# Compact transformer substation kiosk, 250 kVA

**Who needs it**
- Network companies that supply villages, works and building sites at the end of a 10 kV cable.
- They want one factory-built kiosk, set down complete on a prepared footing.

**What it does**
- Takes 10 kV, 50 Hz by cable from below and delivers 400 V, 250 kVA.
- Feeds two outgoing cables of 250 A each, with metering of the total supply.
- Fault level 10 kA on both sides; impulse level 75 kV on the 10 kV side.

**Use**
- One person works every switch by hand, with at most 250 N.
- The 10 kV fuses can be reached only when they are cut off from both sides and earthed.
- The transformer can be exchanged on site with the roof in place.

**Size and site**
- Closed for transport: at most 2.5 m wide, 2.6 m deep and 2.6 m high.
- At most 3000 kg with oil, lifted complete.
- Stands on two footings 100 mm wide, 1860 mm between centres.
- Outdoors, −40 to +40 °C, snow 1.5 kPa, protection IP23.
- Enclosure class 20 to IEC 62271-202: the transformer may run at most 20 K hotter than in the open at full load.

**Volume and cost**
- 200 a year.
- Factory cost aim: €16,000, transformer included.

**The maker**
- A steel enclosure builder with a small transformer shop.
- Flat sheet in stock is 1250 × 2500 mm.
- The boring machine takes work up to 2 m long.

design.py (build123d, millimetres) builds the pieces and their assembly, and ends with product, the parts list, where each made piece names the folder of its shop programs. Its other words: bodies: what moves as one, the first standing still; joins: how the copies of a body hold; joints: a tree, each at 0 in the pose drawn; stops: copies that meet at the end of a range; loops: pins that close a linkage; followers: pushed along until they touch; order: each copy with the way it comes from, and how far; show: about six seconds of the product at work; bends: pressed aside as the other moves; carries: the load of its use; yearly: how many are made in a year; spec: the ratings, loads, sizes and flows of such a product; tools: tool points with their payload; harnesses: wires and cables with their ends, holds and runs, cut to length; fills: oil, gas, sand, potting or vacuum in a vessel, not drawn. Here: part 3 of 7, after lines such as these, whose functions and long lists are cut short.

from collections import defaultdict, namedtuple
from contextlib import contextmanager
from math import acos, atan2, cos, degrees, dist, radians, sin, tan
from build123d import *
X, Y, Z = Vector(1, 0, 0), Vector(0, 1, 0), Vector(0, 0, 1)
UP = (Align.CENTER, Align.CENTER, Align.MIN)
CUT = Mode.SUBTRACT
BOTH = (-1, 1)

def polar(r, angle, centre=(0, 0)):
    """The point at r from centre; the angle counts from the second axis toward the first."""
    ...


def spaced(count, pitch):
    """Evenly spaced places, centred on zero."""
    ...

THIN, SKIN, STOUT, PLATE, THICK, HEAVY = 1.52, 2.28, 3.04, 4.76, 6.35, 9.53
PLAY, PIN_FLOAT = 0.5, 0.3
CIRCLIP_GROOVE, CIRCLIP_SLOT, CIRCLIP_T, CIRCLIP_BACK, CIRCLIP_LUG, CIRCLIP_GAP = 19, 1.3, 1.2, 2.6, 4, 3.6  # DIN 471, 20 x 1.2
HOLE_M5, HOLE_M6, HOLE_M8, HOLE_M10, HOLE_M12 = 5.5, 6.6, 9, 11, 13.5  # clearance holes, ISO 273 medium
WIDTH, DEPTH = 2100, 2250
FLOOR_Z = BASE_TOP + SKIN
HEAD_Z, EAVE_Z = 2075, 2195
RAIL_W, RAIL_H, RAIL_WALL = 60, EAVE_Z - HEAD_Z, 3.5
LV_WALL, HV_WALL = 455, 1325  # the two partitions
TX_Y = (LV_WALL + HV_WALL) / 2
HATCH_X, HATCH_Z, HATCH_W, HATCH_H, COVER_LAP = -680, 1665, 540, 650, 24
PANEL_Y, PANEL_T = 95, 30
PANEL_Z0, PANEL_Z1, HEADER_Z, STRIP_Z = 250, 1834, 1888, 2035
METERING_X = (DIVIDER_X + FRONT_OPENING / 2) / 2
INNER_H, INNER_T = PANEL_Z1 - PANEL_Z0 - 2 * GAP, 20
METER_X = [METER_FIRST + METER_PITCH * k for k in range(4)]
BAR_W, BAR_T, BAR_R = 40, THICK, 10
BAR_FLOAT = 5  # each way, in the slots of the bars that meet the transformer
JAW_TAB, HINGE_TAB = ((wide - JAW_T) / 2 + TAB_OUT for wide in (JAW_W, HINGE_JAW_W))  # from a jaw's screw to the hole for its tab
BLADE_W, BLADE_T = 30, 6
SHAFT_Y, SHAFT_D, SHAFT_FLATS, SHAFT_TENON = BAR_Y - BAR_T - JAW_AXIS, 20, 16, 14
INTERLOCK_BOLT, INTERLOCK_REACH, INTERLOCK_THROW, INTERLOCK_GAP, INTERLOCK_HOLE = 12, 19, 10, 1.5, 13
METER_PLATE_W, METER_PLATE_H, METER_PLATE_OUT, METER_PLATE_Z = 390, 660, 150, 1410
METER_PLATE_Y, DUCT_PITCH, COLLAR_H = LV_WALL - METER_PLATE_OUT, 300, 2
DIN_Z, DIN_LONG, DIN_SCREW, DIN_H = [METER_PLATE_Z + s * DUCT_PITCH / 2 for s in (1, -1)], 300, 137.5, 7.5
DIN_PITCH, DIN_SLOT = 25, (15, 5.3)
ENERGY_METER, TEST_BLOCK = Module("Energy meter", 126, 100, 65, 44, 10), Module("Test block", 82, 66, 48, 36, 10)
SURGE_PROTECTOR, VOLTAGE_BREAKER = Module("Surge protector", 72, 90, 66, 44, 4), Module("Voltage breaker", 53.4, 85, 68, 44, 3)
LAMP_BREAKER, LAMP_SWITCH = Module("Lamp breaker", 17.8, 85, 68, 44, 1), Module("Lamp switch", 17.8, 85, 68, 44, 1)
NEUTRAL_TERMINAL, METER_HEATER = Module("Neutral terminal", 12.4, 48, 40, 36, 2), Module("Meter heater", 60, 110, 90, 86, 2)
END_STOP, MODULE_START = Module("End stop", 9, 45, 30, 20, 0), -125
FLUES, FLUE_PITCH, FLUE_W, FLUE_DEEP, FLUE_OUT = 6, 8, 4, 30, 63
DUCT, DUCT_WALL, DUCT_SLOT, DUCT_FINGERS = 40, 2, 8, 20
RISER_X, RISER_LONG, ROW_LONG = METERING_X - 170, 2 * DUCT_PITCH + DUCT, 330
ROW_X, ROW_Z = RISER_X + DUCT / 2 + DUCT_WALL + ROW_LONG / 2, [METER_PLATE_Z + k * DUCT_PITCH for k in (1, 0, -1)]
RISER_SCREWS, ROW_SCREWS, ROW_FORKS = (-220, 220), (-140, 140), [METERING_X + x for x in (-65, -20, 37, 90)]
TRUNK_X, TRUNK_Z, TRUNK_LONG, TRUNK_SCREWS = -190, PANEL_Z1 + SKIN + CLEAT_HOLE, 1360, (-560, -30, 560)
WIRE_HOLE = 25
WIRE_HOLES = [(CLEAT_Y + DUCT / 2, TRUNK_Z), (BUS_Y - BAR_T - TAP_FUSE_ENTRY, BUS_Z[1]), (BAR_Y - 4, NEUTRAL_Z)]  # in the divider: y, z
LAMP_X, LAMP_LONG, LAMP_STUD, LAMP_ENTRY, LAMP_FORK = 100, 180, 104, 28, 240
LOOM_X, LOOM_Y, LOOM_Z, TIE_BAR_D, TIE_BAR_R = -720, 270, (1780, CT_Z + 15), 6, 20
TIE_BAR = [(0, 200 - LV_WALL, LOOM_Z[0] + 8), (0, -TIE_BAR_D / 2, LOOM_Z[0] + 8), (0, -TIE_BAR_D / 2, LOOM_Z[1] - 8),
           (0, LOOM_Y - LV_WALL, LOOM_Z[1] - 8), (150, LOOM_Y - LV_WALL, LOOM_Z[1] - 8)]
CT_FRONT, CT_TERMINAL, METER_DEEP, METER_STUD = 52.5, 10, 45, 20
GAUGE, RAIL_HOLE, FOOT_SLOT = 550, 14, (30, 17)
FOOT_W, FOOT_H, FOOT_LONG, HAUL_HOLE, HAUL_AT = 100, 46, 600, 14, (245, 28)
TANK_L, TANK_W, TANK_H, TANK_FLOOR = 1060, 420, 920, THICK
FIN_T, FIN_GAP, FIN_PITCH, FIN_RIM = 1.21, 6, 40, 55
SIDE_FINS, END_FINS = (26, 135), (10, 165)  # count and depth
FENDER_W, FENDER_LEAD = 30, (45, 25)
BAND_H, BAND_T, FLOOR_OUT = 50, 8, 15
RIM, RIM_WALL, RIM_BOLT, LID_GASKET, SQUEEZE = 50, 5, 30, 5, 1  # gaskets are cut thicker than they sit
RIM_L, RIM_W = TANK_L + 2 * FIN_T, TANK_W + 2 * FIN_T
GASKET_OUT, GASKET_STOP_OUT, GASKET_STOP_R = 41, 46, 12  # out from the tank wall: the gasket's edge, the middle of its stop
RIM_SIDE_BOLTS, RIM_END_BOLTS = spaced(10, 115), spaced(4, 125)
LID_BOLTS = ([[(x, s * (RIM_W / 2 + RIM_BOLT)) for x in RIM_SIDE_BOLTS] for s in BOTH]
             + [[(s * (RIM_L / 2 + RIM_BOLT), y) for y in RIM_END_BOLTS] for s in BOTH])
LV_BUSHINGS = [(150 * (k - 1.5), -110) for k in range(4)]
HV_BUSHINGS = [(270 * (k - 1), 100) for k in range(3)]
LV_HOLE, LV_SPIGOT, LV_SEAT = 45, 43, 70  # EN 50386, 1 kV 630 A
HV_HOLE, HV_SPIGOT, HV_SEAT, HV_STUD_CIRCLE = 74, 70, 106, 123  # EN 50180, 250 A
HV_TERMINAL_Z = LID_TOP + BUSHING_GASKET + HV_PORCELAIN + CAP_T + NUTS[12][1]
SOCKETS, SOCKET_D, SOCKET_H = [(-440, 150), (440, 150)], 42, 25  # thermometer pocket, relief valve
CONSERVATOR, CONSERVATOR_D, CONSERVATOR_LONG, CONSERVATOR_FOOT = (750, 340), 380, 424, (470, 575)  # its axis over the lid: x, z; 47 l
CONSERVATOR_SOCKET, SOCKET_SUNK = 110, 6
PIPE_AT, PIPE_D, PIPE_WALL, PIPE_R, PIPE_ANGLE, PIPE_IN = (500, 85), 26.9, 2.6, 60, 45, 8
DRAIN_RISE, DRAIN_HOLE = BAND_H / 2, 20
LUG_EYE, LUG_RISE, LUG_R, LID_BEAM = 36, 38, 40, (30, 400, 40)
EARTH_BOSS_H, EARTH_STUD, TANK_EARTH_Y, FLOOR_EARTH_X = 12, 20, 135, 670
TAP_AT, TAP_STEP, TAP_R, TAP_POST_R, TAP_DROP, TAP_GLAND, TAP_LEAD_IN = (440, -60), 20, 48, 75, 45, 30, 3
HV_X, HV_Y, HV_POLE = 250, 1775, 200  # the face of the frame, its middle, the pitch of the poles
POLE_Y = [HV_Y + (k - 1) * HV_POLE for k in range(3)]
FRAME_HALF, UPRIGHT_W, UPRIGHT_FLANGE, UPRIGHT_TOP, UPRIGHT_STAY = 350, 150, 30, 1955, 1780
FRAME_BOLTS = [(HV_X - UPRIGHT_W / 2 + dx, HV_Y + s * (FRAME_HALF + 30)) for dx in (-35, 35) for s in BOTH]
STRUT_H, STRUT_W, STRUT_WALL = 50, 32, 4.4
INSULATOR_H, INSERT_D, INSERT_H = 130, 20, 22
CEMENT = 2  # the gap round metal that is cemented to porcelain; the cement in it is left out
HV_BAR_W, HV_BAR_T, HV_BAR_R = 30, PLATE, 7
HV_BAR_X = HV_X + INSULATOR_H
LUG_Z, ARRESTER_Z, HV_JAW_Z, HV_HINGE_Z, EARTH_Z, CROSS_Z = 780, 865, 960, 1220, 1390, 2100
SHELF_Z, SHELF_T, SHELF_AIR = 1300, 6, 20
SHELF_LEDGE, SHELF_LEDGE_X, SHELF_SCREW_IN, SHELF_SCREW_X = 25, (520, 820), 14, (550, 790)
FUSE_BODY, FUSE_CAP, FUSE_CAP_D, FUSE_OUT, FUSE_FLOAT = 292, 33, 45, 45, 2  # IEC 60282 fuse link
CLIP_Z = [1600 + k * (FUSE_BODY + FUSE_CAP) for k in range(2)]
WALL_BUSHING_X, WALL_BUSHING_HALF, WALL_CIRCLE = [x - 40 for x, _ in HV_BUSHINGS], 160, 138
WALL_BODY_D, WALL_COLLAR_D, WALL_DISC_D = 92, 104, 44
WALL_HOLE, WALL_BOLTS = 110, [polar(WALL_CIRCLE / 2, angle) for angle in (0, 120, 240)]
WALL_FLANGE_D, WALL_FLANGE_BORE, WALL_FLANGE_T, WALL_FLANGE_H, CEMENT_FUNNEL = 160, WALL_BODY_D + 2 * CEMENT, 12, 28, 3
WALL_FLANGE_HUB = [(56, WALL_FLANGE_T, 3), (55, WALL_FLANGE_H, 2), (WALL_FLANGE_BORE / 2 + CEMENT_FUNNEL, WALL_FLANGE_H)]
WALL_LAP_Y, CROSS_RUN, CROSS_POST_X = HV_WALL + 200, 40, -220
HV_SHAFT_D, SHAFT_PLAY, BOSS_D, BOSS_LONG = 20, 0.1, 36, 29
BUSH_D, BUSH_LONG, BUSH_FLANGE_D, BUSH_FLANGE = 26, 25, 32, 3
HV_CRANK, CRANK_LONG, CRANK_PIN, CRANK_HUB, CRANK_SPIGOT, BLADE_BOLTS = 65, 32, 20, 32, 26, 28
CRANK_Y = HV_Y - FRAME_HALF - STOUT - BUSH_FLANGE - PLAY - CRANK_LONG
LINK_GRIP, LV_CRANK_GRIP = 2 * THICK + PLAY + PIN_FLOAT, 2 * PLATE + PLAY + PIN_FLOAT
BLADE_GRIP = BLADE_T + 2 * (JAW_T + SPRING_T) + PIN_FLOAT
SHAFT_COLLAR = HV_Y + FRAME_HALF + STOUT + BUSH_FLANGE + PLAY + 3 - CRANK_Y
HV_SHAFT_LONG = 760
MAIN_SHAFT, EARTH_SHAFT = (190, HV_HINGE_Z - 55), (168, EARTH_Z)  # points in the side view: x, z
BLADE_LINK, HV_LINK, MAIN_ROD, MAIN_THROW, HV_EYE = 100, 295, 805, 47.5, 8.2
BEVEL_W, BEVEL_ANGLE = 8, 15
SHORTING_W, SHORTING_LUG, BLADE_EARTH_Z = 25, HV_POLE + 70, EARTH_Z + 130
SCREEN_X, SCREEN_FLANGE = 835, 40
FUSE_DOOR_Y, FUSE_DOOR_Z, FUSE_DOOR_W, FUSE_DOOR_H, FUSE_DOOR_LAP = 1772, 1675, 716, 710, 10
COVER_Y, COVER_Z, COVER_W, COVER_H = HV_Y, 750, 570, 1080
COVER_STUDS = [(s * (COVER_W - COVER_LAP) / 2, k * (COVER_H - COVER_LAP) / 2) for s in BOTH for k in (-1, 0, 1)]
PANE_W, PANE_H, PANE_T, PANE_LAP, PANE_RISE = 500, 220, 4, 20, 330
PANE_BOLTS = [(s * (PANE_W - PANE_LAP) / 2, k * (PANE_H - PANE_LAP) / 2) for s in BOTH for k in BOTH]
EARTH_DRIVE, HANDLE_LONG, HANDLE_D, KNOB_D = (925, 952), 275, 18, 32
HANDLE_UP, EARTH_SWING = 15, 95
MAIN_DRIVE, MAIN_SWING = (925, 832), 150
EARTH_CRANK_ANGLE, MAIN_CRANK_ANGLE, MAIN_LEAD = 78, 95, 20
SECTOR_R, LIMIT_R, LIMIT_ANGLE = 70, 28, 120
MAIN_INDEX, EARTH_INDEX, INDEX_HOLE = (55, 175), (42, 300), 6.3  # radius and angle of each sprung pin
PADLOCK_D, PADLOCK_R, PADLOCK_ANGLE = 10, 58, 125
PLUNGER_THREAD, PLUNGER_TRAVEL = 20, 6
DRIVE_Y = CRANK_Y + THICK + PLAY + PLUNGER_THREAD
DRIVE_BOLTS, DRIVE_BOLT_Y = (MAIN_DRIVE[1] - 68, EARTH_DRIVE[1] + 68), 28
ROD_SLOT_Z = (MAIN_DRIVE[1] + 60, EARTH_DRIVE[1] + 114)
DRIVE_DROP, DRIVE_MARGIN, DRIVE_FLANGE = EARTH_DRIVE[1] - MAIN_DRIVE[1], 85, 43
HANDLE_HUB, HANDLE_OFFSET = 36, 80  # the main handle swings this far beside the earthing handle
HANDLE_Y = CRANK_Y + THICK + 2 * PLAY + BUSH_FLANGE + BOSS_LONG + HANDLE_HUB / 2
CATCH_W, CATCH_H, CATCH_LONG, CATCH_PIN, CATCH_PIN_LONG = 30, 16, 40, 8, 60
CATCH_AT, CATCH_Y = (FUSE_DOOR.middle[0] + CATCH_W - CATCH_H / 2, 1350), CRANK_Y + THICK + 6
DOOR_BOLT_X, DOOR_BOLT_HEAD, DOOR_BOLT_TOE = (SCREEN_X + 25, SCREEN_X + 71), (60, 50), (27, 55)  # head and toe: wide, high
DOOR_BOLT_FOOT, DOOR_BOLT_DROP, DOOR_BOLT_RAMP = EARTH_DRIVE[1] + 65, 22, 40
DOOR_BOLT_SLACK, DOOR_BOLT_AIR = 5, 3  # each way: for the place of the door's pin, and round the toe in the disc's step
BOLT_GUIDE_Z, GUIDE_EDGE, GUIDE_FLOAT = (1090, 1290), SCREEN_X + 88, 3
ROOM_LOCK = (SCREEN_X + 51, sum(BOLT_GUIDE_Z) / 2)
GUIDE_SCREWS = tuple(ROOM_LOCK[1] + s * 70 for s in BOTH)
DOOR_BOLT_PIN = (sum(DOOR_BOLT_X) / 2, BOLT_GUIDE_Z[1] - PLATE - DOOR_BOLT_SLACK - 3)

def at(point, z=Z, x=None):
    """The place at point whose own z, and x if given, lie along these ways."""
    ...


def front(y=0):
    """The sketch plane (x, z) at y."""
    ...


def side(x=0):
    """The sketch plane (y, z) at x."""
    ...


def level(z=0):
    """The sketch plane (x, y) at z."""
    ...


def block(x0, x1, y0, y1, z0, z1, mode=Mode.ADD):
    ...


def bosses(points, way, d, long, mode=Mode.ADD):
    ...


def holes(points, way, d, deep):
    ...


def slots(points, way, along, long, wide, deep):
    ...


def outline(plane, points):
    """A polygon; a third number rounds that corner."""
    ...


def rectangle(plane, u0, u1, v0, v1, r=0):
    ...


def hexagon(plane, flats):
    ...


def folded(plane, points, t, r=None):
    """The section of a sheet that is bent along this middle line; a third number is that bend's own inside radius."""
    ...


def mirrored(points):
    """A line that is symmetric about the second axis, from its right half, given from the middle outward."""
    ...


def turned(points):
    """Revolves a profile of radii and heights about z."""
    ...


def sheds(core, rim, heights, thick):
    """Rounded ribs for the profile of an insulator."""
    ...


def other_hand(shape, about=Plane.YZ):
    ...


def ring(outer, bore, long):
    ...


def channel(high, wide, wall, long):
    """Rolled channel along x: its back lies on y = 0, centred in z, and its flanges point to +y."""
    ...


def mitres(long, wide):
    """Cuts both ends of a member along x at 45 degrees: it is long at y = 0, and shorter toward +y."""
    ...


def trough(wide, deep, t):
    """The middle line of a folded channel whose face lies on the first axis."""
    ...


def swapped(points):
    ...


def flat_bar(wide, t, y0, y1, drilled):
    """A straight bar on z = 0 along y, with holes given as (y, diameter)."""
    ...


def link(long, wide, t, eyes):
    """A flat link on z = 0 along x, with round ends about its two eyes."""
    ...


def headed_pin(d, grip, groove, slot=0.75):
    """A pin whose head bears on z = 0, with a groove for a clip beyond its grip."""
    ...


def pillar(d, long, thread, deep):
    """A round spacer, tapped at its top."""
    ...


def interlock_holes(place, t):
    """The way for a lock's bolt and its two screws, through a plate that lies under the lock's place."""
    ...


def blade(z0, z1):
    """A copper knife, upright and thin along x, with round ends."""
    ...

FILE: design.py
def make_current_transformer():
    with BuildPart() as part:
        block(-35, 35, -36.5, CT_FRONT, 0, 30)
        holes([(s * CT_TERMINAL, CT_FRONT, 15) for s in BOTH], -Y, 7, 10)  # secondary terminals S1 and S2
        block(-20.25, 20.25, -5.25, 5.25, 0, 30, CUT)
        for s in BOTH:
            bosses([(x, s * 5.25, 4) for x in (-12, 12)], Y * -s, 4, 5.25 - BAR_T / 2)  # the clamp's pressure screws
    return part.part


def make_divider():
    """The side wall of the metering cabinet."""
    t, deep = THIN / 2, LV_WALL - PANEL_Y - PANEL_T
    with BuildPart() as part:
        extrude(folded(level(), [(t, -deep), (t, -t), (20, -t)], THIN), STRIP_Z - FLOOR_Z)
        holes([(0, y - LV_WALL, z - FLOOR_Z) for y, z in WIRE_HOLES], X, WIRE_HOLE, THIN)
    return part.part


def make_meter_plate():
    """Its threads are tapped in drawn collars."""
    screws = [*((s * DIN_SCREW, 0, z - METER_PLATE_Z) for s in BOTH for z in DIN_Z),
              *((ROW_X - METERING_X + x, 0, z - METER_PLATE_Z) for x in ROW_SCREWS for z in ROW_Z),
              *((RISER_X - METERING_X, 0, z) for z in RISER_SCREWS)]
    with BuildPart() as part:
        extrude(folded(level(), trough(METER_PLATE_W, METER_PLATE_OUT, STOUT), STOUT), METER_PLATE_H / 2, both=True)
        bosses(screws, Y, 5 + STOUT, STOUT + COLLAR_H)
        holes(screws, Y, 5, STOUT + COLLAR_H)
    return part.part


def make_din_rail():
    """EN 60715."""
    half = [(13.5, 0), (13.5, 6.5), (17.5, 6.5), (17.5, 7.5), (12.5, 7.5), (12.5, 1)]
    with BuildPart() as part:
        extrude(outline(side(), mirrored(half)), DIN_LONG / 2, both=True)
        slots([(x, 0, 0) for x in spaced(DIN_LONG // DIN_PITCH, DIN_PITCH)], Z, X, *DIN_SLOT, 1)
    return part.part


def terminal_mouths(module, s):
    """The mouths of a module's terminals, above (s = 1) or below."""
    return [Vector(module.wide * ((k + 0.5) / module.poles - 0.5), s * module.high / 2, module.shoulder * 0.45) for k in range(module.poles)]


def rail_device(module, sides=BOTH, toggle=False):
    """A module for an EN 60715 rail along x, whose face lies at z = 0; each pole has screw terminals."""
    u, v, nose = module.wide / 2, module.high / 2, min(22.5, module.high * 0.3)
    with BuildPart() as part:
        block(-u, u, -v, v, -5.5, module.shoulder)
        block(-u, u, -nose, nose, 0, module.deep)
        block(-u, u, -16, 16, -5.5, 0, CUT)
        block(-u, u, -17.6, 17.6, -1.2, 0, CUT)
        if toggle:
            block(3 - u, u - 3, 2, 9, module.deep, module.deep + 8)
        for s in sides:
            for x, y, z in terminal_mouths(module, s):
                half = 0.6 * u / module.poles
                block(x - half, x + half, y - s * 8, y, z - 4, z + 4, CUT)
                holes([(x, y - s * 7, module.shoulder)], -Z, min(2 * half, 7), 4)
    return part.part


def make_energy_meter():
    return rail_device(ENERGY_METER, sides=[-1])


def make_surge_protector():
    return rail_device(SURGE_PROTECTOR)


def make_voltage_breaker():
    return rail_device(VOLTAGE_BREAKER, toggle=True)


def make_lamp_breaker():
    return rail_device(LAMP_BREAKER, toggle=True)


def make_lamp_switch():
    return rail_device(LAMP_SWITCH, toggle=True)


def make_neutral_terminal():
    return rail_device(NEUTRAL_TERMINAL)


def make_meter_heater():
    """It warms the energy meter above it in a frost; air rises through its flues."""
    with BuildPart() as part:
        add(rail_device(METER_HEATER, sides=[-1]))
        with Locations((0, 0, FLUE_OUT)):
            with GridLocations(FLUE_PITCH, 0, FLUES, 1):
                Box(FLUE_W, METER_HEATER.high, FLUE_DEEP, mode=CUT)
    return part.part


def make_test_block():
    return rail_device(TEST_BLOCK)


def make_end_stop():
    return rail_device(END_STOP)


def duct(long, screws, gaps=()):
    """Slotted wiring duct on z = 0 along x; its fingers are broken out where a duct or a bundle leaves, given as x and side."""
    u, slots_along = DUCT / 2, long // DUCT_FINGERS - 1
    half = [(u - DUCT_WALL, DUCT_WALL), (u - DUCT_WALL, DUCT), (u, DUCT), (u, DUCT - 2), (u - 0.8, DUCT - 2), (u, DUCT - 6), (u, 0)]
    with BuildPart() as part:
        extrude(outline(side(), mirrored(half)), long / 2, both=True)
        with Locations((0, 0, 6)):
            with GridLocations(DUCT_FINGERS, 0, slots_along, 1):
                Box(DUCT_SLOT, DUCT, DUCT, align=UP, mode=CUT)
        for x, s in gaps:
            slot = round(x / DUCT_FINGERS - (slots_along - 1) / 2) + (slots_along - 1) / 2
            block((slot - 1) * DUCT_FINGERS, (slot + 1) * DUCT_FINGERS, s * u, 0, 6, DUCT, CUT)
        holes([(x, 0, 0) for x in screws], Z, HOLE_M5, DUCT_WALL)
    return part.part


def duct_lid(long):
    u = DUCT / 2
    half = [(u, DUCT), (u, DUCT - 2), (u - 0.6, DUCT - 2), (u, DUCT - 5), (u + 1.2, DUCT - 5), (u + 1.2, DUCT + 1.2)]
    with BuildPart() as part:
        extrude(outline(side(), mirrored(half)), long / 2, both=True)
    return part.part


def make_trunk_duct():
    return duct(TRUNK_LONG, TRUNK_SCREWS, [(x - TRUNK_X, -1) for x in (*METER_X, LAMP_FORK)] + [(LOOM_X - TRUNK_X, 1)])


def make_riser_duct():
    return duct(RISER_LONG, RISER_SCREWS, [(z - METER_PLATE_Z, -1) for z in ROW_Z])


def make_row_duct():
    return duct(ROW_LONG, ROW_SCREWS, [(x - ROW_X, s) for x in ROW_FORKS for s in BOTH])


def make_trunk_lid():
    return duct_lid(TRUNK_LONG)


def make_riser_lid():
    return duct_lid(RISER_LONG)


def make_row_lid():
    return duct_lid(ROW_LONG)


def make_wire_grommet():
    """Its cone is pushed through the sheet, and snaps behind it."""
    r, t = WIRE_HOLE / 2, THIN / 2
    with BuildPart() as part:
        turned([(r, t), (r + 2, t), (r + 2, t + 2, 1), (r - 3, t + 2, 1), (r - 3, -t - 3), (r - 0.5, -t - 3), (r + 0.8, -t), (r, -t)])
    return part.part


def make_tie_mount():
    """The wires lie along x, and the tie passes under the bridge."""
    with BuildPart() as part:
        Box(28, 28, 2, align=UP)
        Box(12, 8, 6, align=UP)
        block(-3, 3, -4, 4, 2, 4.2, CUT)
    return part.part


def make_tie_bar():
    """The loom to the current transformers is tied along it, clear of the live bars."""
    with BuildPart() as part:
        with BuildLine():
            FilletPolyline(*TIE_BAR, radius=TIE_BAR_R)
        with BuildSketch(Plane(TIE_BAR[0], z_dir=Y)):
            Circle(TIE_BAR_D / 2)
        sweep()
    return part.part


def make_lamp():
    """An oval bulkhead lamp with two ears; its terminals lie behind an entry in one end."""
    with BuildPart() as part:
        with BuildSketch():
            SlotOverall(LAMP_LONG, 90)
        extrude(amount=80)
        fillet(part.edges().group_by(Axis.Z)[-1], 35)
        with Locations((-LAMP_STUD, 0, 0)):
            add(link(2 * LAMP_STUD, 20, 4, (HOLE_M6, HOLE_M6)))
        holes([(LAMP_LONG / 2, s * 4, LAMP_ENTRY) for s in BOTH], -X, 5, 10)
    return part.part


# ======================================================================== HV cell

def make_hv_screen():
    """The sheet across the HV bay behind the doorway; its origin is its foot at the partition. It is welded to floor, partition and
    top rail, and by its rear flange to the wall; a second flange stiffens its top."""
    deep, high, rail = DEPTH - SKIN - HV_WALL, EAVE_Z - FLOOR_Z, DEPTH - RAIL_W - HV_WALL
    under, t, bend = HEAD_Z - 2 * SKIN - FLOOR_Z, SKIN / 2, 2 * SKIN
    rod, bolts = CRANK_Y - PLAY - THICK / 2 - HV_WALL, DRIVE_Y + DRIVE_BOLT_Y - HV_WALL
    with BuildPart() as part:
        extrude(outline(side(), [(0, 0), (deep - bend, 0), (deep - bend, under), (rail, under), (rail, high - bend), (0, high - bend)]), SKIN)
        extrude(folded(level(), [(t, rail), (t, deep - t), (SCREEN_FLANGE, deep - t)], SKIN), under, dir=Z)
        extrude(folded(front(), [(t, under), (t, high - t), (SCREEN_FLANGE, high - t)], SKIN), rail, dir=Y)
        for y, z, u, v in ((FUSE_DOOR_Y, FUSE_DOOR_Z, FUSE_DOOR_W / 2 - FUSE_DOOR_LAP, FUSE_DOOR_H / 2 - FUSE_DOOR_LAP),
                           (COVER_Y, COVER_Z, COVER_W / 2 - COVER_LAP, COVER_H / 2 - COVER_LAP)):
            extrude(rectangle(side(), y - HV_WALL - u, y - HV_WALL + u, z - FLOOR_Z - v, z - FLOOR_Z + v, 5), SKIN, mode=CUT)
        holes([(0, bolts, z - FLOOR_Z) for z in DRIVE_BOLTS + GUIDE_SCREWS], X, HOLE_M8, SKIN)
        slots([(0, rod, z - FLOOR_Z) for z in ROD_SLOT_Z], X, Z, 76, 11, SKIN)
    return part.part


def make_hinge_jamb():
    with BuildPart() as part:
        block(0, INNER_T, 0, 5, -FUSE_DOOR_H / 2, FUSE_DOOR_H / 2)
    return part.part


def make_door_catch():
    """A block on the fuse door, along z, for the pin that works the door bolt."""
    with BuildPart() as part:
        block(CATCH_H / 2 - CATCH_W, CATCH_H / 2, -CATCH_H / 2, CATCH_H / 2, 0, CATCH_LONG)
        holes([(0, 0, 0)], Z, CATCH_PIN, CATCH_LONG)
    return part.part


def make_door_bolt():
    """It hangs by the level end of its slanting slot on the shut fuse door's pin, which is its origin. The door opens only if the bolt
    can sink: with the earth on, and with the key in its lock. Until the door is shut again it keeps the earth on and the key trapped."""
    back, edge = (x - CATCH_AT[0] for x in DOOR_BOLT_X)
    foot, neck = DOOR_BOLT_FOOT - CATCH_AT[1], BOLT_GUIDE_Z[1] + DOOR_BOLT_DROP - CATCH_AT[1]
    toe, instep, face, top = back + DOOR_BOLT_TOE[0], foot + DOOR_BOLT_TOE[1], back + DOOR_BOLT_HEAD[0], DOOR_BOLT_HEAD[1]
    r, rest, slope = CATCH_PIN / 2, DOOR_BOLT_SLACK, tan(radians(DOOR_BOLT_RAMP))
    floor, lip = -r - rest - 1, DOOR_BOLT_DROP - r - rest
    slot = [(face, lip - 2), (r + (lip - floor) / slope, lip), (r, floor), (-r - rest, floor, 2), (-r - rest, r, 2), (rest, r),
            (face, r + (face - rest) * slope)]
    with BuildPart() as part:
        extrude(outline(front(), [(back, foot), (toe, foot), (toe, instep, 3), (edge, instep, 3), (edge, neck), (face, neck), *slot,
                                  (face, top, 3), (back, top, 3)]), THICK, dir=Y)
        holes([spot(DOOR_BOLT_PIN, 0) - spot(CATCH_AT, 0)], Y, 6, THICK)
        slots([spot(ROOM_LOCK, 0) - spot(CATCH_AT, 0)], Y, Z, INTERLOCK_BOLT + 2 * rest, INTERLOCK_BOLT + DOOR_BOLT_AIR, THICK)
    return part.part


def room_lock_seat():
    return at(spot(ROOM_LOCK, DRIVE_Y), Y, Z)


def make_bolt_guide():
    """A channel that carries the fuse room's lock, whose seat is its origin; the door bolt slides through both flanges.
    Its foot is screwed to the same face as the drive plate, through slots that let the bolt be set in line with the disc."""
    high, t, y = BOLT_GUIDE_Z[1] - BOLT_GUIDE_Z[0], PLATE / 2, CRANK_Y - DRIVE_Y
    foot, end, back, edge = (x - ROOM_LOCK[0] for x in (SCREEN_X + SKIN, GUIDE_EDGE, *DOOR_BOLT_X))
    start = foot + 3 * PLATE
    with BuildPart() as part:
        extrude(folded(side(start), [(-v, u) for u, v in trough(high, 10 - y, PLATE)], PLATE), end - start, dir=X)
        extrude(folded(level(), [(end, -t), (foot + t, -t), (foot + t, DRIVE_FLANGE)], PLATE), high / 2 - 3 * PLATE, both=True)
        block(back - PIN_FLOAT, edge + PIN_FLOAT, y - PIN_FLOAT, y + THICK + PIN_FLOAT, -high / 2, high / 2, CUT)
        slots([(foot, DRIVE_BOLT_Y, z - ROOM_LOCK[1]) for z in GUIDE_SCREWS], X, Y, HOLE_M6 + 2 * GUIDE_FLOAT, HOLE_M6, PLATE)
        interlock_holes(at((0, 0, 0), Y, Z), PLATE)
    return part.part


def make_cable_cover():
    """It closes the screen in front of the cable ends; the open blades are seen through its window."""
    u, v = PANE_W / 2 - PANE_LAP, PANE_H / 2 - PANE_LAP
    with BuildPart() as part:
        extrude(rectangle(level(), -COVER_W / 2, COVER_W / 2, -COVER_H / 2, COVER_H / 2, 5), SKIN)
        extrude(rectangle(level(), -u, u, PANE_RISE - v, PANE_RISE + v, 10), SKIN, mode=CUT)
        holes([(x, y, 0) for x, y in COVER_STUDS], Z, 8, SKIN)
        holes([(x, PANE_RISE + y, 0) for x, y in PANE_BOLTS], Z, HOLE_M6, SKIN)
    return part.part


def make_window_pane():
    with BuildPart() as part:
        extrude(rectangle(level(), -PANE_W / 2, PANE_W / 2, -PANE_H / 2, PANE_H / 2, 5), PANE_T)
        holes([(*p, 0) for p in PANE_BOLTS], Z, 7, PANE_T)
    return part.part


def make_front_upright():
    """A side of the HV frame: the inner face of its web lies on y = 0, and flanges and foot point to -y."""
    middle, t = HV_X - UPRIGHT_W / 2, STOUT / 2
    with BuildPart() as part:
        line = [(x, -y) for x, y in trough(UPRIGHT_W, UPRIGHT_FLANGE, STOUT)]
        extrude(folded(level(2 * STOUT), line, STOUT), UPRIGHT_TOP - FLOOR_Z - 2 * STOUT)
        extrude(folded(side(), [(-t, 20), (-t, t), (-48, t)], STOUT), UPRIGHT_W / 2 - 2 * STOUT, both=True)
        holes([(x - middle, y - HV_Y + FRAME_HALF, 0) for x, y in FRAME_BOLTS if y < HV_Y], Z, HOLE_M10, STOUT)
        holes([(x - middle, 0, z - FLOOR_Z) for x, z in (MAIN_SHAFT, EARTH_SHAFT)], -Y, BOSS_D + 0.2, STOUT)
        holes([(0, 0, UPRIGHT_STAY - FLOOR_Z)], -Y, HOLE_M12, STOUT)
    return part.part


def make_rear_upright():
    return other_hand(make_front_upright(), Plane.XZ)


def make_hv_rail():
    with BuildPart() as part:
        add(channel(STRUT_H, STRUT_W, STRUT_WALL, 2 * FRAME_HALF))
        holes([(k * HV_POLE, 0, 0) for k in (-1, 0, 1)], Y, HOLE_M8, STRUT_WALL)
    return part.part


def make_frame_pillar():
    return pillar(30, HV_Y - FRAME_HALF - STOUT - HV_WALL, 12, 32)


def make_insulator_bracket():
    deep = DEPTH - RAIL_W - POLE_Y[2] - CROSS_RUN - HV_BAR_T / 2 - INSULATOR_H
    with BuildPart() as part:
        extrude(folded(level(), trough(130, deep, STOUT), STOUT), 40, both=True)
        holes([(0, 0, 0)], Y, HOLE_M8, STOUT)
    return part.part


def make_post_insulator():
    """Indoor post for 12 kV, with a socket for a cemented insert in each end."""
    top = INSULATOR_H
    with BuildPart() as part:
        turned([(0, 0), (36, 0, 2), (36, 14, 4), (25, 22, 4), *sheds(25, 42, (42, 70, 98), 12), (25, top, 4), (0, top)])
        holes([(0, 0, 0), (0, 0, top - INSERT_H)], Z, INSERT_D + 2 * CEMENT, INSERT_H)
    return part.part


def make_insulator_insert():
    r = INSERT_D / 2
    with BuildPart() as part:
        turned([(4, 0), (r, 0), (r, 9), (r - 2, 9), (r - 2, 14), (r, 14), (r, INSERT_H), (4, INSERT_H)])
    return part.part


def make_surge_arrester():
    with BuildPart() as part:
        turned([(0, 0), (28, 0, 2), *sheds(28, 44, (28, 52, 76, 100), 8), (28, INSULATOR_H, 2), (0, INSULATOR_H)])
        holes([(0, 0, 0), (0, 0, INSULATOR_H - 20)], Z, 8, 20)
    return part.part


def hv_bar(drilled):
    """An upright HV bar whose origin is its lowest hole; holes are given as (height in the kiosk, diameter)."""
    foot = drilled[0][0]
    return flat_bar(HV_BAR_W, HV_BAR_T, -15, drilled[-1][0] - foot + 18, [(z - foot, d) for z, d in drilled])


def make_cable_bar():
    """Its foot is a DIN 43673 end for M10 lugs."""
    return hv_bar([(LUG_Z, HOLE_M10), (LUG_Z + 30, HOLE_M10), (ARRESTER_Z, HOLE_M8), (HV_JAW_Z - JAW_TAB, HOLE_M6), (HV_JAW_Z, HOLE_M8)])


def make_fuse_feed_bar():
    return hv_bar([(HV_HINGE_Z, HOLE_M8), (HV_HINGE_Z + HINGE_TAB, HOLE_M6), (EARTH_Z, HOLE_M8), (EARTH_Z + JAW_TAB, HOLE_M6), (CLIP_Z[0], HOLE_M8)])


def make_fuse_top_bar():
    return hv_bar([(CLIP_Z[1], HOLE_M8), (CROSS_Z, HOLE_M10)])


def cross_bar(k):
    """A bar on edge from a fuse's top bar to its wall bushing; its origin is the top bar's bolt."""
    t, x, y = HV_BAR_T / 2, WALL_BUSHING_X[2 - k] + HV_BAR_T - HV_BAR_X, WALL_LAP_Y - POLE_Y[k]
    with BuildPart() as part:
        extrude(folded(level(), [(-t, -15), (-t, CROSS_RUN), (x, CROSS_RUN), (x, y - 15)], HV_BAR_T, HV_BAR_R), HV_BAR_W / 2, both=True)
        holes([(0, 0, 0), (x + t, y, 0)], -X, HOLE_M10, HV_BAR_T)
        if k == 2:
            holes([(CROSS_POST_X - HV_BAR_X, CROSS_RUN - t, 0)], Y, HOLE_M8, HV_BAR_T)
    return part.part


def make_cross_bar_c():
    return cross_bar(0)


def make_cross_bar_b():
    return cross_bar(1)


def make_cross_bar_a():
    return cross_bar(2)


def make_hv_fuse():
    body, cap = FUSE_BODY / 2, FUSE_CAP_D / 2
    half = [(28, body), (cap, body), (cap, body + FUSE_CAP, 2), (0, body + FUSE_CAP)]
    with BuildPart() as part:
        turned(swapped(mirrored(swapped(half))))
    return part.part


def make_fuse_clip():
    """Two sprung arcs that wrap an IEC 60282 cap over 50 degrees each, and a tab at +y that stops its end."""
    t, wrap, flank, stop = THIN / 2, 25, 14.5, (FUSE_CAP + FUSE_FLOAT + THIN) / 2
    crown = ((FUSE_CAP_D / 2 + t) / cos(radians(wrap)), FUSE_OUT)
    low, high = polar(flank, 180 + wrap, crown), polar(flank, -wrap, crown)
    with BuildPart() as part:
        line = mirrored([(low[0], t), low, (*crown, FUSE_CAP_D / 2), high, polar(10, wrap, high)])
        extrude(folded(front(), line, THIN, 2 * THIN), 14, both=True)
        extrude(folded(side(), [(0, t), (stop, t), (stop, FUSE_OUT - 10)], THIN, 2 * THIN), 8, both=True)
        holes([(0, 0, 0)], Z, 8.4, THIN)
    return part.part


def make_hv_blade():
    with BuildPart() as part:
        add(blade(-17, HV_HINGE_Z - HV_JAW_Z + 20))
        holes([(-BLADE_T / 2, 0, 0)], X, SHAFT_D, BLADE_T)
        holes([(-BLADE_T / 2, 0, BLADE_LINK)], X, 8, BLADE_T)
    return part.part

def make_earth_blade():
    """It swings into its jaw over the jaw's edge, so its leading edge (-y) is bevelled."""
    tip, u, v = HV_BAR_X - EARTH_SHAFT[0] - 40, BLADE_T / 2, BLADE_W / 2
    with BuildPart() as part:
        add(blade(22, tip))
        section = mirrored([(u - BEVEL_W * tan(radians(BEVEL_ANGLE)), -v), (u, BEVEL_W - v), (u, v)])
        extrude(outline(level(), section), tip, dir=Z, mode=Mode.INTERSECT)
        holes([(-BLADE_T / 2, 0, z) for z in (HV_CRANK - BLADE_BOLTS, HV_CRANK)], X, HOLE_M8, BLADE_T)
    return part.part


def make_shorting_bar():
    """It is brazed across the three earth blades, and takes the earth lead; no fault current passes cranks, pins or shaft."""
    return flat_bar(SHORTING_W, PLATE, -HV_POLE - 10, SHORTING_LUG + 15, [(SHORTING_LUG, HOLE_M10)])


def make_blade_pin():
    return headed_pin(SHAFT_D, BLADE_GRIP, CIRCLIP_GROOVE, CIRCLIP_SLOT)


def make_link_pin():
    return headed_pin(8, LINK_GRIP, 6)


def make_blade_link():
    return link(HV_LINK, 22, THICK, (HV_EYE, HV_EYE))


def make_main_rod():
    return link(MAIN_ROD, 24, THICK, (HV_EYE, HV_EYE))


def make_earth_rod():
    return link(dist(EARTH_DRIVE, EARTH_SHAFT), 24, THICK, (HV_EYE, HV_EYE))


def make_hv_crank():
    """An arm along x, welded onto the spigot of its hub."""
    with BuildPart() as part:
        with BuildSketch() as shape:
            Circle(CRANK_HUB / 2 + 4)
            with Locations((HV_CRANK / 2, 0)):
                SlotCenterToCenter(HV_CRANK, 24)
            fillet([v for v in shape.vertices() if 0 < v.X < CRANK_HUB], 8)
        extrude(amount=THICK)
        holes([(0, 0, 0)], Z, CRANK_SPIGOT + 0.2, THICK)
        holes([(x, 0, 0) for x in (HV_CRANK - BLADE_BOLTS, HV_CRANK)], Z, HV_EYE, THICK)
    return part.part


def make_crank_hub():
    bore, spigot, r = HV_SHAFT_D / 2, CRANK_SPIGOT / 2, CRANK_HUB / 2
    with BuildPart() as part:
        turned([(bore, 0), (spigot, 0), (spigot, THICK), (r, THICK), (r, CRANK_LONG), (bore, CRANK_LONG)])
        holes([(0, -r, CRANK_PIN)], Y, 6, CRANK_HUB)
    return part.part


def hv_shaft(lead, crank_y):
    """Along z from the drive crank, whose pin hole is turned by lead against those of the three pole cranks."""
    pins = [y + crank_y + CRANK_PIN - CRANK_Y for y in POLE_Y] + [SHAFT_COLLAR]
    across = Y.rotate(Axis.Z, lead)
    with BuildPart() as part:
        Cylinder((HV_SHAFT_D - SHAFT_PLAY) / 2, HV_SHAFT_LONG, align=UP)
        chamfer(part.edges().filter_by(GeomType.CIRCLE), 0.4)
        holes([Z * CRANK_PIN - across * HV_SHAFT_D], across, 6, 2 * HV_SHAFT_D)
        holes([(0, -HV_SHAFT_D, z) for z in pins], Y, 6, 2 * HV_SHAFT_D)
    return part.part


def make_main_shaft():
    return hv_shaft(MAIN_LEAD, -BLADE_T / 2)


def make_earth_shaft():
    return hv_shaft(EARTH_CRANK_ANGLE - 90, BLADE_T / 2)


def make_bearing_boss():
    return ring(BOSS_D, BUSH_D, BOSS_LONG)


def make_shaft_bush():
    with BuildPart() as part:
        with Locations((0, 0, BUSH_FLANGE - BUSH_LONG)):
            Cylinder(BUSH_D / 2, BUSH_LONG, align=UP)
        Cylinder(BUSH_FLANGE_D / 2, BUSH_FLANGE, align=UP)
        Cylinder(HV_SHAFT_D / 2, 3 * BUSH_LONG, mode=CUT)
        rims = part.edges().filter_by(GeomType.CIRCLE).group_by(Axis.Z)
        chamfer(rims[0] + rims[-1], 0.6)
    return part.part


def make_cross_pin():
    with BuildPart() as part:
        Cylinder(3, 32)
    return part.part


def disconnector_lock_seat():
    """On the drive plate, whose origin is the earthing drive's axis: midway between the two discs."""
    return at((0, 0, -DRIVE_DROP / 2), Y, Z)


def drive_holes(t):
    """Each drive's bearing, plunger, stop pin and padlock, and the key interlock, in a plate that lies before y = 0."""
    for centre, index in (((0, 0), EARTH_INDEX), ((0, -DRIVE_DROP), MAIN_INDEX)):
        for (x, z), d in ((centre, BOSS_D + 0.2), (polar(*index, centre), 12), (polar(LIMIT_R, LIMIT_ANGLE, centre), 8),
                          (polar(PADLOCK_R, PADLOCK_ANGLE, centre), PADLOCK_D)):
            holes([(x, 0, z)], -Y, d, t)
    interlock_holes(disconnector_lock_seat(), t)


def drive_angle(face, end, t, r, top=DRIVE_MARGIN):
    """An angle whose flange is bolted to a face of the screen, and whose web reaches to end; its origin is the earthing drive's axis."""
    x = face - EARTH_DRIVE[0] + (t if end > face else -t) / 2
    with BuildPart() as part:
        line = [(end - EARTH_DRIVE[0], -t / 2), (x, -t / 2), (x, DRIVE_FLANGE)]
        extrude(folded(level(top), line, t, r), top + DRIVE_DROP + DRIVE_MARGIN, dir=-Z)
        holes([(x - t / 2, DRIVE_BOLT_Y, z - EARTH_DRIVE[1]) for z in DRIVE_BOLTS], X, HOLE_M8, t)
    return part.part


def make_drive_plate():
    """It stands out from the screen and carries both hand drives."""
    with BuildPart() as part:
        add(drive_angle(SCREEN_X + SKIN, EARTH_DRIVE[0] + 60, THICK, 8))
        drive_holes(THICK)
    return part.part


def make_index_plate():
    """It doubles the drive plate toward the discs, and holds the stop pins, the plungers' threads and the lock's bolt close to them."""
    with BuildPart() as part:
        extrude(rectangle(front(), -70, 39, -DRIVE_DROP - 70, 40, 8), HEAVY, dir=-Y)
        drive_holes(HEAVY)
    return part.part


def side_shield(way):
    """A sheet beside the disconnector, from the HV frame to the screen. Its origin is the earthing drive's axis in its inner face,
    and its ledge for the shelf points along way in y."""
    start, end, near, far, *screws = (x - EARTH_DRIVE[0] for x in (HV_X, SCREEN_X - 2 * STOUT, *SHELF_LEDGE_X, *SHELF_SCREW_X))
    top, t, foot = SHELF_Z - EARTH_DRIVE[1], STOUT / 2, -DRIVE_DROP - DRIVE_MARGIN
    root = top - 3 * STOUT
    with BuildPart() as part:
        extrude(outline(front(), [(start, foot), (end, foot), (end, root), (near - 5, root), (near - 5, top), (start, top)]), STOUT, dir=Y * -way)
        extrude(folded(side(near), [(-way * t, root), (-way * t, top - t), (way * SHELF_LEDGE, top - t)], STOUT), far - near, dir=X)
        holes([(x, way * SHELF_SCREW_IN, top) for x in screws], -Z, 6, STOUT)
    return part.part


def make_drive_stay():
    """It takes the push and pull of the rods from the drive plate straight back into the HV frame. Its flange also places the bolt guide."""
    with BuildPart() as part:
        add(drive_angle(SCREEN_X, HV_X, STOUT, STOUT, GUIDE_SCREWS[1] + 20 - EARTH_DRIVE[1]))
        add(side_shield(1))
        holes([(SCREEN_X - EARTH_DRIVE[0], DRIVE_BOLT_Y, z - EARTH_DRIVE[1]) for z in GUIDE_SCREWS], -X, 6, STOUT)
    return part.part


def make_rear_shield():
    return side_shield(-1)


def make_fuse_shelf():
    """An insulating floor under the fuses. It keeps hands, tools and a dropped fuse from the cable ends and fixed jaws, which stay live."""
    inner, between = HV_Y - DRIVE_Y, FRAME_HALF - 1
    half = [(SCREEN_X - 1, inner + STOUT), (HV_X + 3, inner + STOUT), (HV_X + 3, between, 5), (HV_X - UPRIGHT_W, between)]
    u, v = (HV_BAR_X - SHELF_AIR, HV_BAR_X + HV_BAR_T + SHELF_AIR), HV_BAR_W / 2 + SHELF_AIR
    with BuildPart() as part:
        extrude(outline(level(), swapped(mirrored(swapped(half)))), SHELF_T, dir=Z)
        for y in spaced(3, HV_POLE):
            extrude(rectangle(level(), *u, y - v, y + v, 10), SHELF_T, mode=CUT)
        holes([(x, s * (inner - SHELF_SCREW_IN), 0) for x in SHELF_SCREW_X for s in BOTH], Z, HOLE_M6, SHELF_T)
    return part.part


def sector(swing, bite, keep, index, throw, crank):
    """A crank disc whose hollow lets the other drive's disc turn at one end of its swing only.
    At the other end its rim lies before the key interlock, with a notch for the bolt. The sprung pin rides on unbroken metal
    from one end hole to the other. A padlock through disc and drive plate keeps the disconnector open, or the earth on."""
    slack = degrees(0.2 / LIMIT_R)
    with BuildPart() as part:
        with BuildSketch(front()):
            Circle(SECTOR_R)
            with Locations(polar(throw, crank)):
                Circle(13)
                Circle(HV_EYE / 2, mode=CUT)
            with Locations(polar(dist(EARTH_DRIVE, MAIN_DRIVE), bite)):
                Circle(SECTOR_R + 1, mode=CUT)
            Circle(HV_SHAFT_D / 2, mode=CUT)
            with Locations(polar(SECTOR_R, keep)):
                SlotCenterToCenter(2 * SECTOR_R - DRIVE_DROP, INTERLOCK_HOLE, rotation=90 - keep, mode=CUT)
            with Locations(polar(*index), polar(index[0], index[1] + swing)):
                Circle(INDEX_HOLE / 2, mode=CUT)
            with Locations(polar(PADLOCK_R, PADLOCK_ANGLE)):
                Circle(PADLOCK_D / 2, mode=CUT)
            limit = [polar(LIMIT_R, LIMIT_ANGLE + turn) for turn in (slack, swing / 2, swing - slack)]
            SlotArc(Edge.make_three_point_arc(*limit), 8.4, mode=CUT)
        extrude(amount=-THICK)
    return part.part


def make_main_sector():
    return sector(MAIN_SWING, 0, MAIN_SWING, MAIN_INDEX, MAIN_THROW, MAIN_CRANK_ANGLE)


def make_earth_sector():
    """With the earth on, a step in its rim lies under the door bolt."""
    floor = DOOR_BOLT_FOOT - DOOR_BOLT_DROP - DOOR_BOLT_AIR - EARTH_DRIVE[1]
    with BuildPart() as part:
        add(sector(EARTH_SWING, 180 + EARTH_SWING, 180, EARTH_INDEX, HV_CRANK, EARTH_CRANK_ANGLE))
        block(-SECTOR_R, DOOR_BOLT_X[0] + DOOR_BOLT_TOE[0] + DOOR_BOLT_AIR - EARTH_DRIVE[0], 0, THICK, floor, SECTOR_R, CUT)
    return part.part


def make_drive_spindle():
    with BuildPart() as part:
        Cylinder(HV_SHAFT_D / 2 - 0.025, HANDLE_Y + HANDLE_HUB / 2 - CRANK_Y, align=UP)
        chamfer(part.edges().sort_by(Axis.Z)[-1], 1)
        holes([(0, -HV_SHAFT_D, HANDLE_Y - CRANK_Y)], Y, 6, 2 * HV_SHAFT_D)
    return part.part


def handle_hub(offset):
    """It is pinned on a spindle at z = 0, and carries its bar this far further out."""
    with BuildPart() as part:
        bosses([(0, 0, -HANDLE_HUB / 2)], Z, 34, HANDLE_HUB + offset)
        holes([(0, 0, -HANDLE_HUB / 2)], Z, HV_SHAFT_D - 2, HANDLE_HUB + offset)
        holes([(0, 0, -HANDLE_HUB / 2)], Z, HV_SHAFT_D, HANDLE_HUB + 2)
        holes([(0, -17, 0)], Y, 6, 34)
        holes([(13, 0, offset)], X, HANDLE_D, 5)
    return part.part


def make_handle_hub():
    return handle_hub(0)


def make_long_handle_hub():
    return handle_hub(HANDLE_OFFSET)


def make_handle_bar():
    """Along z from the drive's axis; the knob's middle lies at the handle's length."""
    r, neck = HANDLE_D / 2, HANDLE_LONG - 13
    with BuildPart() as part:
        turned([(0, 13), (r, 13), (r, neck), (3.1, neck), (3.1, neck + 2.5), (4, neck + 2.5), (4, neck + 12), (3, neck + 13), (0, neck + 13)])
    return part.part


def make_ball_knob():
    with BuildPart() as part:
        Sphere(KNOB_D / 2)
        split(bisect_by=level(-13))
        holes([(0, 0, -13)], Z, 8, 15)
    return part.part


def make_plunger_body():
    with BuildPart() as part:
        bosses([(0, 0, 0)], -Z, 12, PLUNGER_THREAD)
        extrude(hexagon(level(), 14), 7)
        holes([(0, 0, 7)], -Z, 6.06, PLUNGER_THREAD + 7)
    return part.part


def make_plunger_pin():
    tip = -PLUNGER_THREAD - PLUNGER_TRAVEL
    with BuildPart() as part:
        turned([(0, tip), (2.5, tip), (3, tip + 0.5), (3, 7), (7.5, 7), (7.5, 17, 4), (12.5, 21, 2), (12.5, 31, 6), (0, 31)])
    return part.part


def make_wall_bushing():
    """The flange is passed over the sheds at +z, sits on the collar, and is cemented there."""
    end, body, collar, recess = WALL_BUSHING_HALF, WALL_BODY_D / 2, WALL_COLLAR_D / 2, WALL_DISC_D / 2 + CEMENT
    half = [(body, 34, 4), (32, 44, 4), *sheds(32, body, (70, 100, 130), 12), (32, end, 3), (recess, end), (recess, end - PLATE), (18, end - PLATE)]
    with BuildPart() as part:
        turned(swapped(mirrored(swapped(half))))
        turned([(body, 0), (body, -18), (collar, -12, 2), (collar, 0)])
    return part.part


def make_wall_flange():
    with BuildPart() as part:
        turned([(WALL_FLANGE_BORE / 2, 0), (WALL_FLANGE_D / 2, 0), (WALL_FLANGE_D / 2, WALL_FLANGE_T), *WALL_FLANGE_HUB,
                (WALL_FLANGE_BORE / 2, WALL_FLANGE_H - CEMENT_FUNNEL)])
        holes([(*p, 0) for p in WALL_BOLTS], Z, 8, WALL_FLANGE_T)
    return part.part


def make_bushing_disc():
    """It centres the bar in the end of a wall bushing."""
    with BuildPart() as part:
        Cylinder(WALL_DISC_D / 2, PLATE, align=UP)
        Box(HV_BAR_T + 0.2, HV_BAR_W + 0.2, PLATE, align=UP, mode=CUT)
    return part.part


def make_wall_bar():
    """Its slot crosses the upright one of the dropper, so that the joint finds its place without straining a porcelain."""
    long = WALL_LAP_Y - TX_Y - HV_BUSHINGS[0][1]
    with BuildPart() as part:
        add(flat_bar(HV_BAR_W, HV_BAR_T, -15 - BAR_FLOAT, long + 15, [(long, HOLE_M10)]))
        slots([(0, 0, 0)], Z, Y, HOLE_M10 + 2 * BAR_FLOAT, HOLE_M10, HV_BAR_T)
    return part.part


def make_hv_dropper():
    """From a transformer stem up to its wall bar; its origin is the underside of its foot."""
    t, x, top = HV_BAR_T / 2, WALL_BUSHING_X[1] + HV_BAR_T, CROSS_Z - HV_TERMINAL_Z
    with BuildPart() as part:
        extrude(folded(front(), [(16, t), (x, t), (x, top + 15 + BAR_FLOAT)], HV_BAR_T, HV_BAR_R), HV_BAR_W / 2, both=True)
        holes([(0, 0, 0)], Z, 13, HV_BAR_T)
        slots([(x - t, 0, top)], X, Z, HOLE_M10 + 2 * BAR_FLOAT, HOLE_M10, HV_BAR_T)
    return part.part


# ======================================================================== Transformer

def make_tank_foot():
    """A folded channel that slides on its back, y = 0, with the round of its bends ahead. Its slots take up the play of rails and guides."""
    with BuildPart() as part:
        extrude(folded(side(), swapped(trough(FOOT_W, FOOT_H, PLATE)), PLATE), FOOT_LONG / 2, both=True)
        slots([(s * GAUGE / 2, 0, 0) for s in BOTH], Y, X, *FOOT_SLOT, PLATE)  # 550 rail gauge
        holes([(s * HAUL_AT[0], HAUL_AT[1], -FOOT_W / 2) for s in BOTH], Z, HAUL_HOLE, FOOT_W)  # for the shackles of a winch
    return part.part


def make_tank_floor():
    u, v = TANK_L / 2 + FLOOR_OUT, TANK_W / 2 + FLOOR_OUT
    with BuildPart() as part:
        extrude(rectangle(level(), -u, u, -v, v, 5), TANK_FLOOR)
    return part.part


def fin_wall(long, count, deep):
    """A corrugated wall whose inner face lies on y = 0, with hollow fins toward +y."""
    with BuildPart() as part:
        block(-long / 2, long / 2, 0, FIN_T, 0, TANK_H)
        with Locations(*[(x, 0, TANK_H / 2) for x in spaced(count, FIN_PITCH)]):
            root = (Align.CENTER, Align.MIN, Align.CENTER)
            Box(FIN_GAP + 2 * FIN_T, deep, TANK_H - 2 * FIN_RIM, align=root)
            Box(FIN_GAP, deep - FIN_T, TANK_H - 2 * FIN_RIM - 2 * FIN_T, align=root, mode=CUT)
    return part.part


def make_tank_side():
    return fin_wall(RIM_L, *SIDE_FINS)


def make_tank_end():
    with BuildPart() as part:
        add(fin_wall(TANK_W, *END_FINS))
        holes([(0, 0, DRAIN_RISE)], Y, DRAIN_HOLE, FIN_T)
    return part.part


def make_fin_fender():
    """A strip over the tips of a side's fins, y = 0. It ties them, and its bent ends fend them off the door posts on the way in."""
    t, half, (long, inward) = STOUT / 2, SIDE_FINS[0] * FIN_PITCH / 2, FENDER_LEAD
    with BuildPart() as part:
        extrude(folded(level(), mirrored([(half, t), (half + long, t - inward)]), STOUT), FENDER_W / 2, both=True)
    return part.part


def band(long):
    """Flat bar that backs the plain foot of a wall against the oil's pressure."""
    with BuildPart() as part:
        block(-long / 2, long / 2, FIN_T, FIN_T + BAND_T, 0, BAND_H)
    return part.part


def make_side_band():
    return band(RIM_L + 2 * BAND_T)


def make_end_band():
    with BuildPart() as part:
        add(band(RIM_W))
        holes([(0, FIN_T, DRAIN_RISE)], Y, DRAIN_HOLE, BAND_T)
    return part.part


def rim_angle(long, bolts):
    """Its heel lies along x; one leg hangs on the wall, the other points out to -y."""
    section = [(0, 0), (-RIM, 0), (-RIM, -RIM_WALL), (-RIM_WALL, -RIM_WALL), (-RIM_WALL, -RIM), (0, -RIM)]
    with BuildPart() as part:
        extrude(outline(side(), section), long / 2 + RIM, both=True)
        mitres(long, -RIM)
        holes([(x, -RIM_BOLT, 0) for x in bolts], -Z, HOLE_M10, RIM_WALL)
    return part.part


def make_side_rim():
    return rim_angle(RIM_L, RIM_SIDE_BOLTS)


def make_end_rim():
    return rim_angle(RIM_W, RIM_END_BOLTS)


def lid_blank(t, out=RIM):
    with BuildPart() as part:
        extrude(rectangle(level(), -RIM_L / 2 - out, RIM_L / 2 + out, -RIM_W / 2 - out, RIM_W / 2 + out, 5), t)
        holes([(x, y, 0) for row in LID_BOLTS for x, y in row], Z, HOLE_M10, t)
    return part.part


def make_lid_gasket():
    with BuildPart() as part:
        add(lid_blank(LID_GASKET + SQUEEZE, GASKET_OUT))
        Box(TANK_L, TANK_W, LID_GASKET + SQUEEZE, align=UP, mode=CUT)
    return part.part


def make_gasket_stop():
    """Half a frame of square bar on the rim. The lid is bolted down onto it, which squeezes the gasket by a sixth."""
    u, v = RIM_L / 2 + GASKET_STOP_OUT, RIM_W / 2 + GASKET_STOP_OUT
    line = [(PLAY, -v), (u, -v), (u, v), (PLAY, v)]
    with BuildPart() as part:
        extrude(folded(level(), line, LID_GASKET, GASKET_STOP_R - LID_GASKET / 2), LID_GASKET, dir=Z)
    return part.part


def make_tank_lid():
    with BuildPart() as part:
        add(lid_blank(THICK))
        for spots, d in ((LV_BUSHINGS, LV_HOLE), (HV_BUSHINGS, HV_HOLE), (SOCKETS, 24), ([TAP_AT], 18), ([PIPE_AT], 21)):
            holes([(x, y, 0) for x, y in spots], Z, d, THICK)
    return part.part


def make_lifting_lug():
    """It stands in the plane of the slings, over a lid beam."""
    with BuildPart() as part:
        extrude(outline(front(), mirrored([(LUG_R, LUG_RISE + LUG_R, LUG_R - 5), (LUG_R, 0)])), HEAVY / 2, both=True)
        holes([(0, -HEAVY / 2, LUG_RISE)], Y, LUG_EYE, HEAVY)
    return part.part


def make_lid_beam():
    """A bar across the lid's underside. It brings the weight of the core from two hangers, and that of the tank from the rims, to a lug."""
    with BuildPart() as part:
        Box(*LID_BEAM, align=UP)
    return part.part


def make_earth_boss():
    """A weld-on seat with an M12 stud."""
    seat, top = EARTH_BOSS_H, EARTH_BOSS_H + EARTH_STUD
    with BuildPart() as part:
        turned([(0, 0), (15, 0), (15, seat), (4.8, seat), (4.8, seat + 3), (6, seat + 3), (6, top - 1), (5, top), (0, top)])
    return part.part


def make_tank_socket():
    return ring(SOCKET_D, 27, SOCKET_H)


def make_conservator_shell():
    """The oil swells into this drum, so that the tank stays full and free of pressure. It lies along y."""
    r = CONSERVATOR_D / 2
    with BuildPart() as part:
        with BuildSketch(front()):
            Circle(r)
            Circle(r - SKIN, mode=CUT)
        extrude(amount=CONSERVATOR_LONG / 2, both=True)
        holes([(0, s * CONSERVATOR_SOCKET, 0) for s in BOTH], Z, SOCKET_D + PIN_FLOAT, r)
        holes([(0, PIPE_AT[1], 0)], leaning(180 + PIPE_ANGLE), PIPE_D + PIN_FLOAT, r)
    return part.part


def make_conservator_end():
    """It closes the drum, and runs down into a leg that stands on the lid, z = 0."""
    r, (heel, toe) = CONSERVATOR_D / 2 + 5, CONSERVATOR_FOOT
    with BuildPart() as part:
        with BuildSketch(front()):
            with Locations(CONSERVATOR):
                Circle(r)
            Polygon((heel, 0), (toe, 0), polar(r, 195, CONSERVATOR), polar(r, 255, CONSERVATOR), align=None)
        extrude(amount=PLATE / 2, both=True)
    return part.part
